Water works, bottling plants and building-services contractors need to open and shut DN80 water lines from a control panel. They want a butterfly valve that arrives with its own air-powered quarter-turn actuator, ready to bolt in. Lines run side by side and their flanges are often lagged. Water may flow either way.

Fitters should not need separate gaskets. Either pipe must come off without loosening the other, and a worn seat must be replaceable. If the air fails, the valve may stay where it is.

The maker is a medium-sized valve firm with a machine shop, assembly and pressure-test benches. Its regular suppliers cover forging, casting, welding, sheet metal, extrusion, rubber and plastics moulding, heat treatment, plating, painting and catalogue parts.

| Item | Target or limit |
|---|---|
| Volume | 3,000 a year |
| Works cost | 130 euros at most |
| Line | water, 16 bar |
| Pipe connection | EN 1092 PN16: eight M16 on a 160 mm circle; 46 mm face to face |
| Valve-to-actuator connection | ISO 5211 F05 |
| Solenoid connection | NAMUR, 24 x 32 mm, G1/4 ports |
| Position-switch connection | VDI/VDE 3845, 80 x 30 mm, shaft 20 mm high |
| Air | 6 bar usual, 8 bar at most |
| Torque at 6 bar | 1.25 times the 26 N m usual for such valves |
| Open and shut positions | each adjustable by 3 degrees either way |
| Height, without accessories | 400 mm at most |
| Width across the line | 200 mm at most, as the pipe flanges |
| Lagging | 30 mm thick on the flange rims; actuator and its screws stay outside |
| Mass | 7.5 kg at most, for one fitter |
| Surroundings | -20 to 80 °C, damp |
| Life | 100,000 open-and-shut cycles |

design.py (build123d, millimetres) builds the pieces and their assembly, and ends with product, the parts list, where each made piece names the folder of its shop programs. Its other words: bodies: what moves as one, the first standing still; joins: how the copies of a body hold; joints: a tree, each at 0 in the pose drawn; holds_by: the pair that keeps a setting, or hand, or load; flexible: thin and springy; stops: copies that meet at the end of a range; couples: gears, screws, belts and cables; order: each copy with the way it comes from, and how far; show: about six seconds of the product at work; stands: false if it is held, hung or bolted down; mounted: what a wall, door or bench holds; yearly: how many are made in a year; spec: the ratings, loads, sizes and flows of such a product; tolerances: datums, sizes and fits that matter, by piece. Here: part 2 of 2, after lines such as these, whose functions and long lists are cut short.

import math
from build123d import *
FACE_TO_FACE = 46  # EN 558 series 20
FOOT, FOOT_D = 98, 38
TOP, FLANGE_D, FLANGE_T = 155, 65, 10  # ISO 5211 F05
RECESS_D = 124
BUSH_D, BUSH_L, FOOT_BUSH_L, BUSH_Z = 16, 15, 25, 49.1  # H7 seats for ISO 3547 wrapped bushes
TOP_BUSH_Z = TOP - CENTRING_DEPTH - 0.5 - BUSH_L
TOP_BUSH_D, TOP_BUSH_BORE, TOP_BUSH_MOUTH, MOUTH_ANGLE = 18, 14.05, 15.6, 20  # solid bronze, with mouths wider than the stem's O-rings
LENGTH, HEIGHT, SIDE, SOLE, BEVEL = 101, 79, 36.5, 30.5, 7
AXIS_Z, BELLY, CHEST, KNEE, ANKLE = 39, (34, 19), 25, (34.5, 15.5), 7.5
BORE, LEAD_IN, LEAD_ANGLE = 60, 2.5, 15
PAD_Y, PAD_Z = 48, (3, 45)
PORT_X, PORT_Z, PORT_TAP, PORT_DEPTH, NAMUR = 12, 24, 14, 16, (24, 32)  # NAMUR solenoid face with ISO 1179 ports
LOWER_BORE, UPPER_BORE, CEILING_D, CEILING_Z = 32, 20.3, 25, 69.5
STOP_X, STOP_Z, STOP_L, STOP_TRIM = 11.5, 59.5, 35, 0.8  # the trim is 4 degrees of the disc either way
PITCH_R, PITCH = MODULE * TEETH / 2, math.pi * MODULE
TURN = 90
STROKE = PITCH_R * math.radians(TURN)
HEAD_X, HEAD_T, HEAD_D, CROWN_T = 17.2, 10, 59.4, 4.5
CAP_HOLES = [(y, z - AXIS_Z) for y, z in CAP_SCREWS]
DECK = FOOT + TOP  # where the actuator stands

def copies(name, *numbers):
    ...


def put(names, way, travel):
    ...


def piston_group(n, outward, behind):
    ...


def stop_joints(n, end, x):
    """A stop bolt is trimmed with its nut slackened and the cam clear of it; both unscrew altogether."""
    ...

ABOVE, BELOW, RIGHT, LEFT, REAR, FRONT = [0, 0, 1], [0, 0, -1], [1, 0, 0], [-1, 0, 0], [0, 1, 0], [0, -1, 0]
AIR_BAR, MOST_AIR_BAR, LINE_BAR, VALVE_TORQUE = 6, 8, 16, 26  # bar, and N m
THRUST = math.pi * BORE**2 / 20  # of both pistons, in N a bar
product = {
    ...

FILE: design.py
    "joints": [
        {"name": "stroke", "type": "slide", "on": "frame", "moves": "right piston", "at": [HEAD_X, 0, DECK + AXIS_Z], "axis": RIGHT, "range": [0, STROKE], "holds_by": "load"},
        {"name": "left stroke", "type": "slide", "on": "frame", "moves": "left piston", "at": [-HEAD_X, 0, DECK + AXIS_Z], "axis": LEFT, "range": [0, STROKE]},
        {"name": "turn", "type": "hinge", "on": "frame", "moves": "rotor", "at": [0, 0, DECK], "axis": ABOVE, "range": [0, TURN]},  # as the stops are set; they allow -4 to 94
        *stop_joints(1, "shut", -STOP_X), *stop_joints(2, "open", STOP_X),
    ],
    "couples": [{"follows": "turn", "drive": "stroke", "ratio": TURN / STROKE, "between": ["Pinion-1", "Piston-1"]},
                {"follows": "left stroke", "drive": "turn", "ratio": STROKE / TURN, "between": ["Piston-2", "Pinion-1"]}],

    "stops": [{"joint": "turn", "at": 0, "between": ["Stop cam-1", "Stop bolt-1"]}, {"joint": "turn", "at": TURN, "between": ["Stop cam-1", "Stop bolt-2"]}],
    "order": [
        {"put": ["Body-1"]},
        {"put": ["Stem bush-1"], "path": [[0, 0, -30], [0, -40, 0]]}, put(["Top bush-1"], ABOVE, 25), put(["Foot bush-1"], BELOW, 55),
        put(["Liner-1"], FRONT, 55), put(["Disc-1"], FRONT, 45),  # the liner is folded in, and the disc goes in edge-on
        {"group": "stem", "steps": [{"put": ["Upper stem-1"]}, put(["Stem O-ring-1"], ABOVE, 60), put(["Stem O-ring-2"], ABOVE, 30)]},
        put(["@stem"], ABOVE, 145), put(["Retaining screw, thread lock-1"], FRONT, 20),
        put(["Lower stem-1"], BELOW, 85), put(["Sealing ring-1"], BELOW, 10), put(["Plug-1"], BELOW, 25), put(["Tag plate-1"], FRONT, 10),
        {"group": "actuator", "steps": [
            {"put": ["Housing-1"]}, put(["Upper bearing-1"], BELOW, 85),
            put(["Stop cam-1"], LEFT, 75),
            {"group": "pinion", "steps": [{"put": ["Pinion-1"]}, put(["Lower bearing-1"], BELOW, 12), put(["Lower O-ring-1"], BELOW, 8)]}, put(["@pinion"], BELOW, 105),
            put(["Upper O-ring-1"], ABOVE, 25), put(["Thrust washer-1"], ABOVE, 25), put(["Shim ring-1"], ABOVE, 25), put(["Circlip-1"], ABOVE, 25),
            piston_group(1, RIGHT, FRONT), piston_group(2, LEFT, REAR), put(["@piston 1"], RIGHT, 80), put(["@piston 2"], LEFT, 80),  # wound in together by turning the pinion
            *[step for n, way, four in ((1, RIGHT, (1, 2, 3, 4)), (2, LEFT, (5, 6, 7, 8))) for step in (
                {"group": f"cap {n}", "steps": [{"put": [f"End cap-{n}"]}, put([f"Cap O-ring-{n}"], [-v for v in way], 10)]},
                put([f"@cap {n}"], way, 15), put(copies("Cap washer", *four), way, 25), put(copies("Cap screw", *four), way, 40))],
            put(copies("Stop bolt", 1, 2), REAR, 40), put(copies("Stop O-ring", 1, 2), REAR, 18), put(copies("Stop washer", 1, 2), REAR, 15), put(copies("Lock nut", 1, 2), REAR, 15),
            put(["Rating label-1", "Badge-1"], FRONT, 10)]},
        put(["@actuator"], ABOVE, 25),
        *[{"put": copies(name, *pair), "path": [[0, 0, -22], [0, y, 0]]} for name in ("Mounting washer", "Mounting screw") for pair, y in (((1, 2), 40), ((3, 4), -40))],
    ],
    "show": [{"move": {"stroke": STROKE}, "seconds": 2}, {"move": {"stroke": STROKE}, "seconds": 1}, {"move": {"stroke": 0}, "seconds": 2}, {"move": {"stroke": 0}, "seconds": 1}],
    "tolerances": {
        "Body": {"general": "ISO 2768-mK", "datums": [[0, FLANGE_D / 3, TOP], [TOP_BUSH_D / 2, 0, TOP_BUSH_Z + BUSH_L / 2], [0, -FACE_TO_FACE / 2, RECESS_D / 2 + 2]]},
        "Housing": {"general": "ISO 2768-mK", "datums": [[LENGTH / 2.5, 0, 0], [LOWER_BORE / 2, 0, 4], [LENGTH / 2, 0, 4]],
                    "features": [{"at": [LENGTH / 3, BORE / 2, AXIS_Z], "size": "H8", "ra": 0.4}]},
        "End cap": {"datums": [[0, BORE / 2 + 5, 0], [*CAP_HOLES[0], 3], [*CAP_HOLES[-1], 3]]},
    },
    "stands": False, "mounted": ["Body-1"],
    "spec": {
        "size": [178, None, 351], "grams": 6500, "celsius": [-20, 80],
        "mates": [["Body-1", "PCD 160"], ["Body-1", "M16"], ["Body-1", "PCD 50"], ["Housing-1", "G1/4"]],
        "work": [{"drive": "stroke", "by": "fluid", "out": "turn", "travel": TURN, "newtons": 1000 * VALVE_TORQUE, "rated": round(AIR_BAR * THRUST)}],
        "loads": [{"in": "Housing-1", "bar": MOST_AIR_BAR}, {"in": "Body-1", "bar": LINE_BAR}, {"joint": "turn", "newton_metres": round(MOST_AIR_BAR * THRUST * PITCH_R / 1000, 1)}],
        "flows": [{"of": "water", "bar": LINE_BAR, "in": [20, -20, FOOT], "out": [20, 20, FOOT], "open": {"stroke": STROKE}, "shut": {"stroke": 0}},
                  {"of": "air", "bar": MOST_AIR_BAR, "in": [PORT_X, PAD_Y - 3, DECK + PORT_Z], "out": [14, 0, DECK + AXIS_Z - 20]},
                  *[{"of": "air", "bar": MOST_AIR_BAR, "in": [-PORT_X, PAD_Y - 3, DECK + PORT_Z], "out": [x, 0, DECK + AXIS_Z]} for x in (-60, 60)]],
    },
}
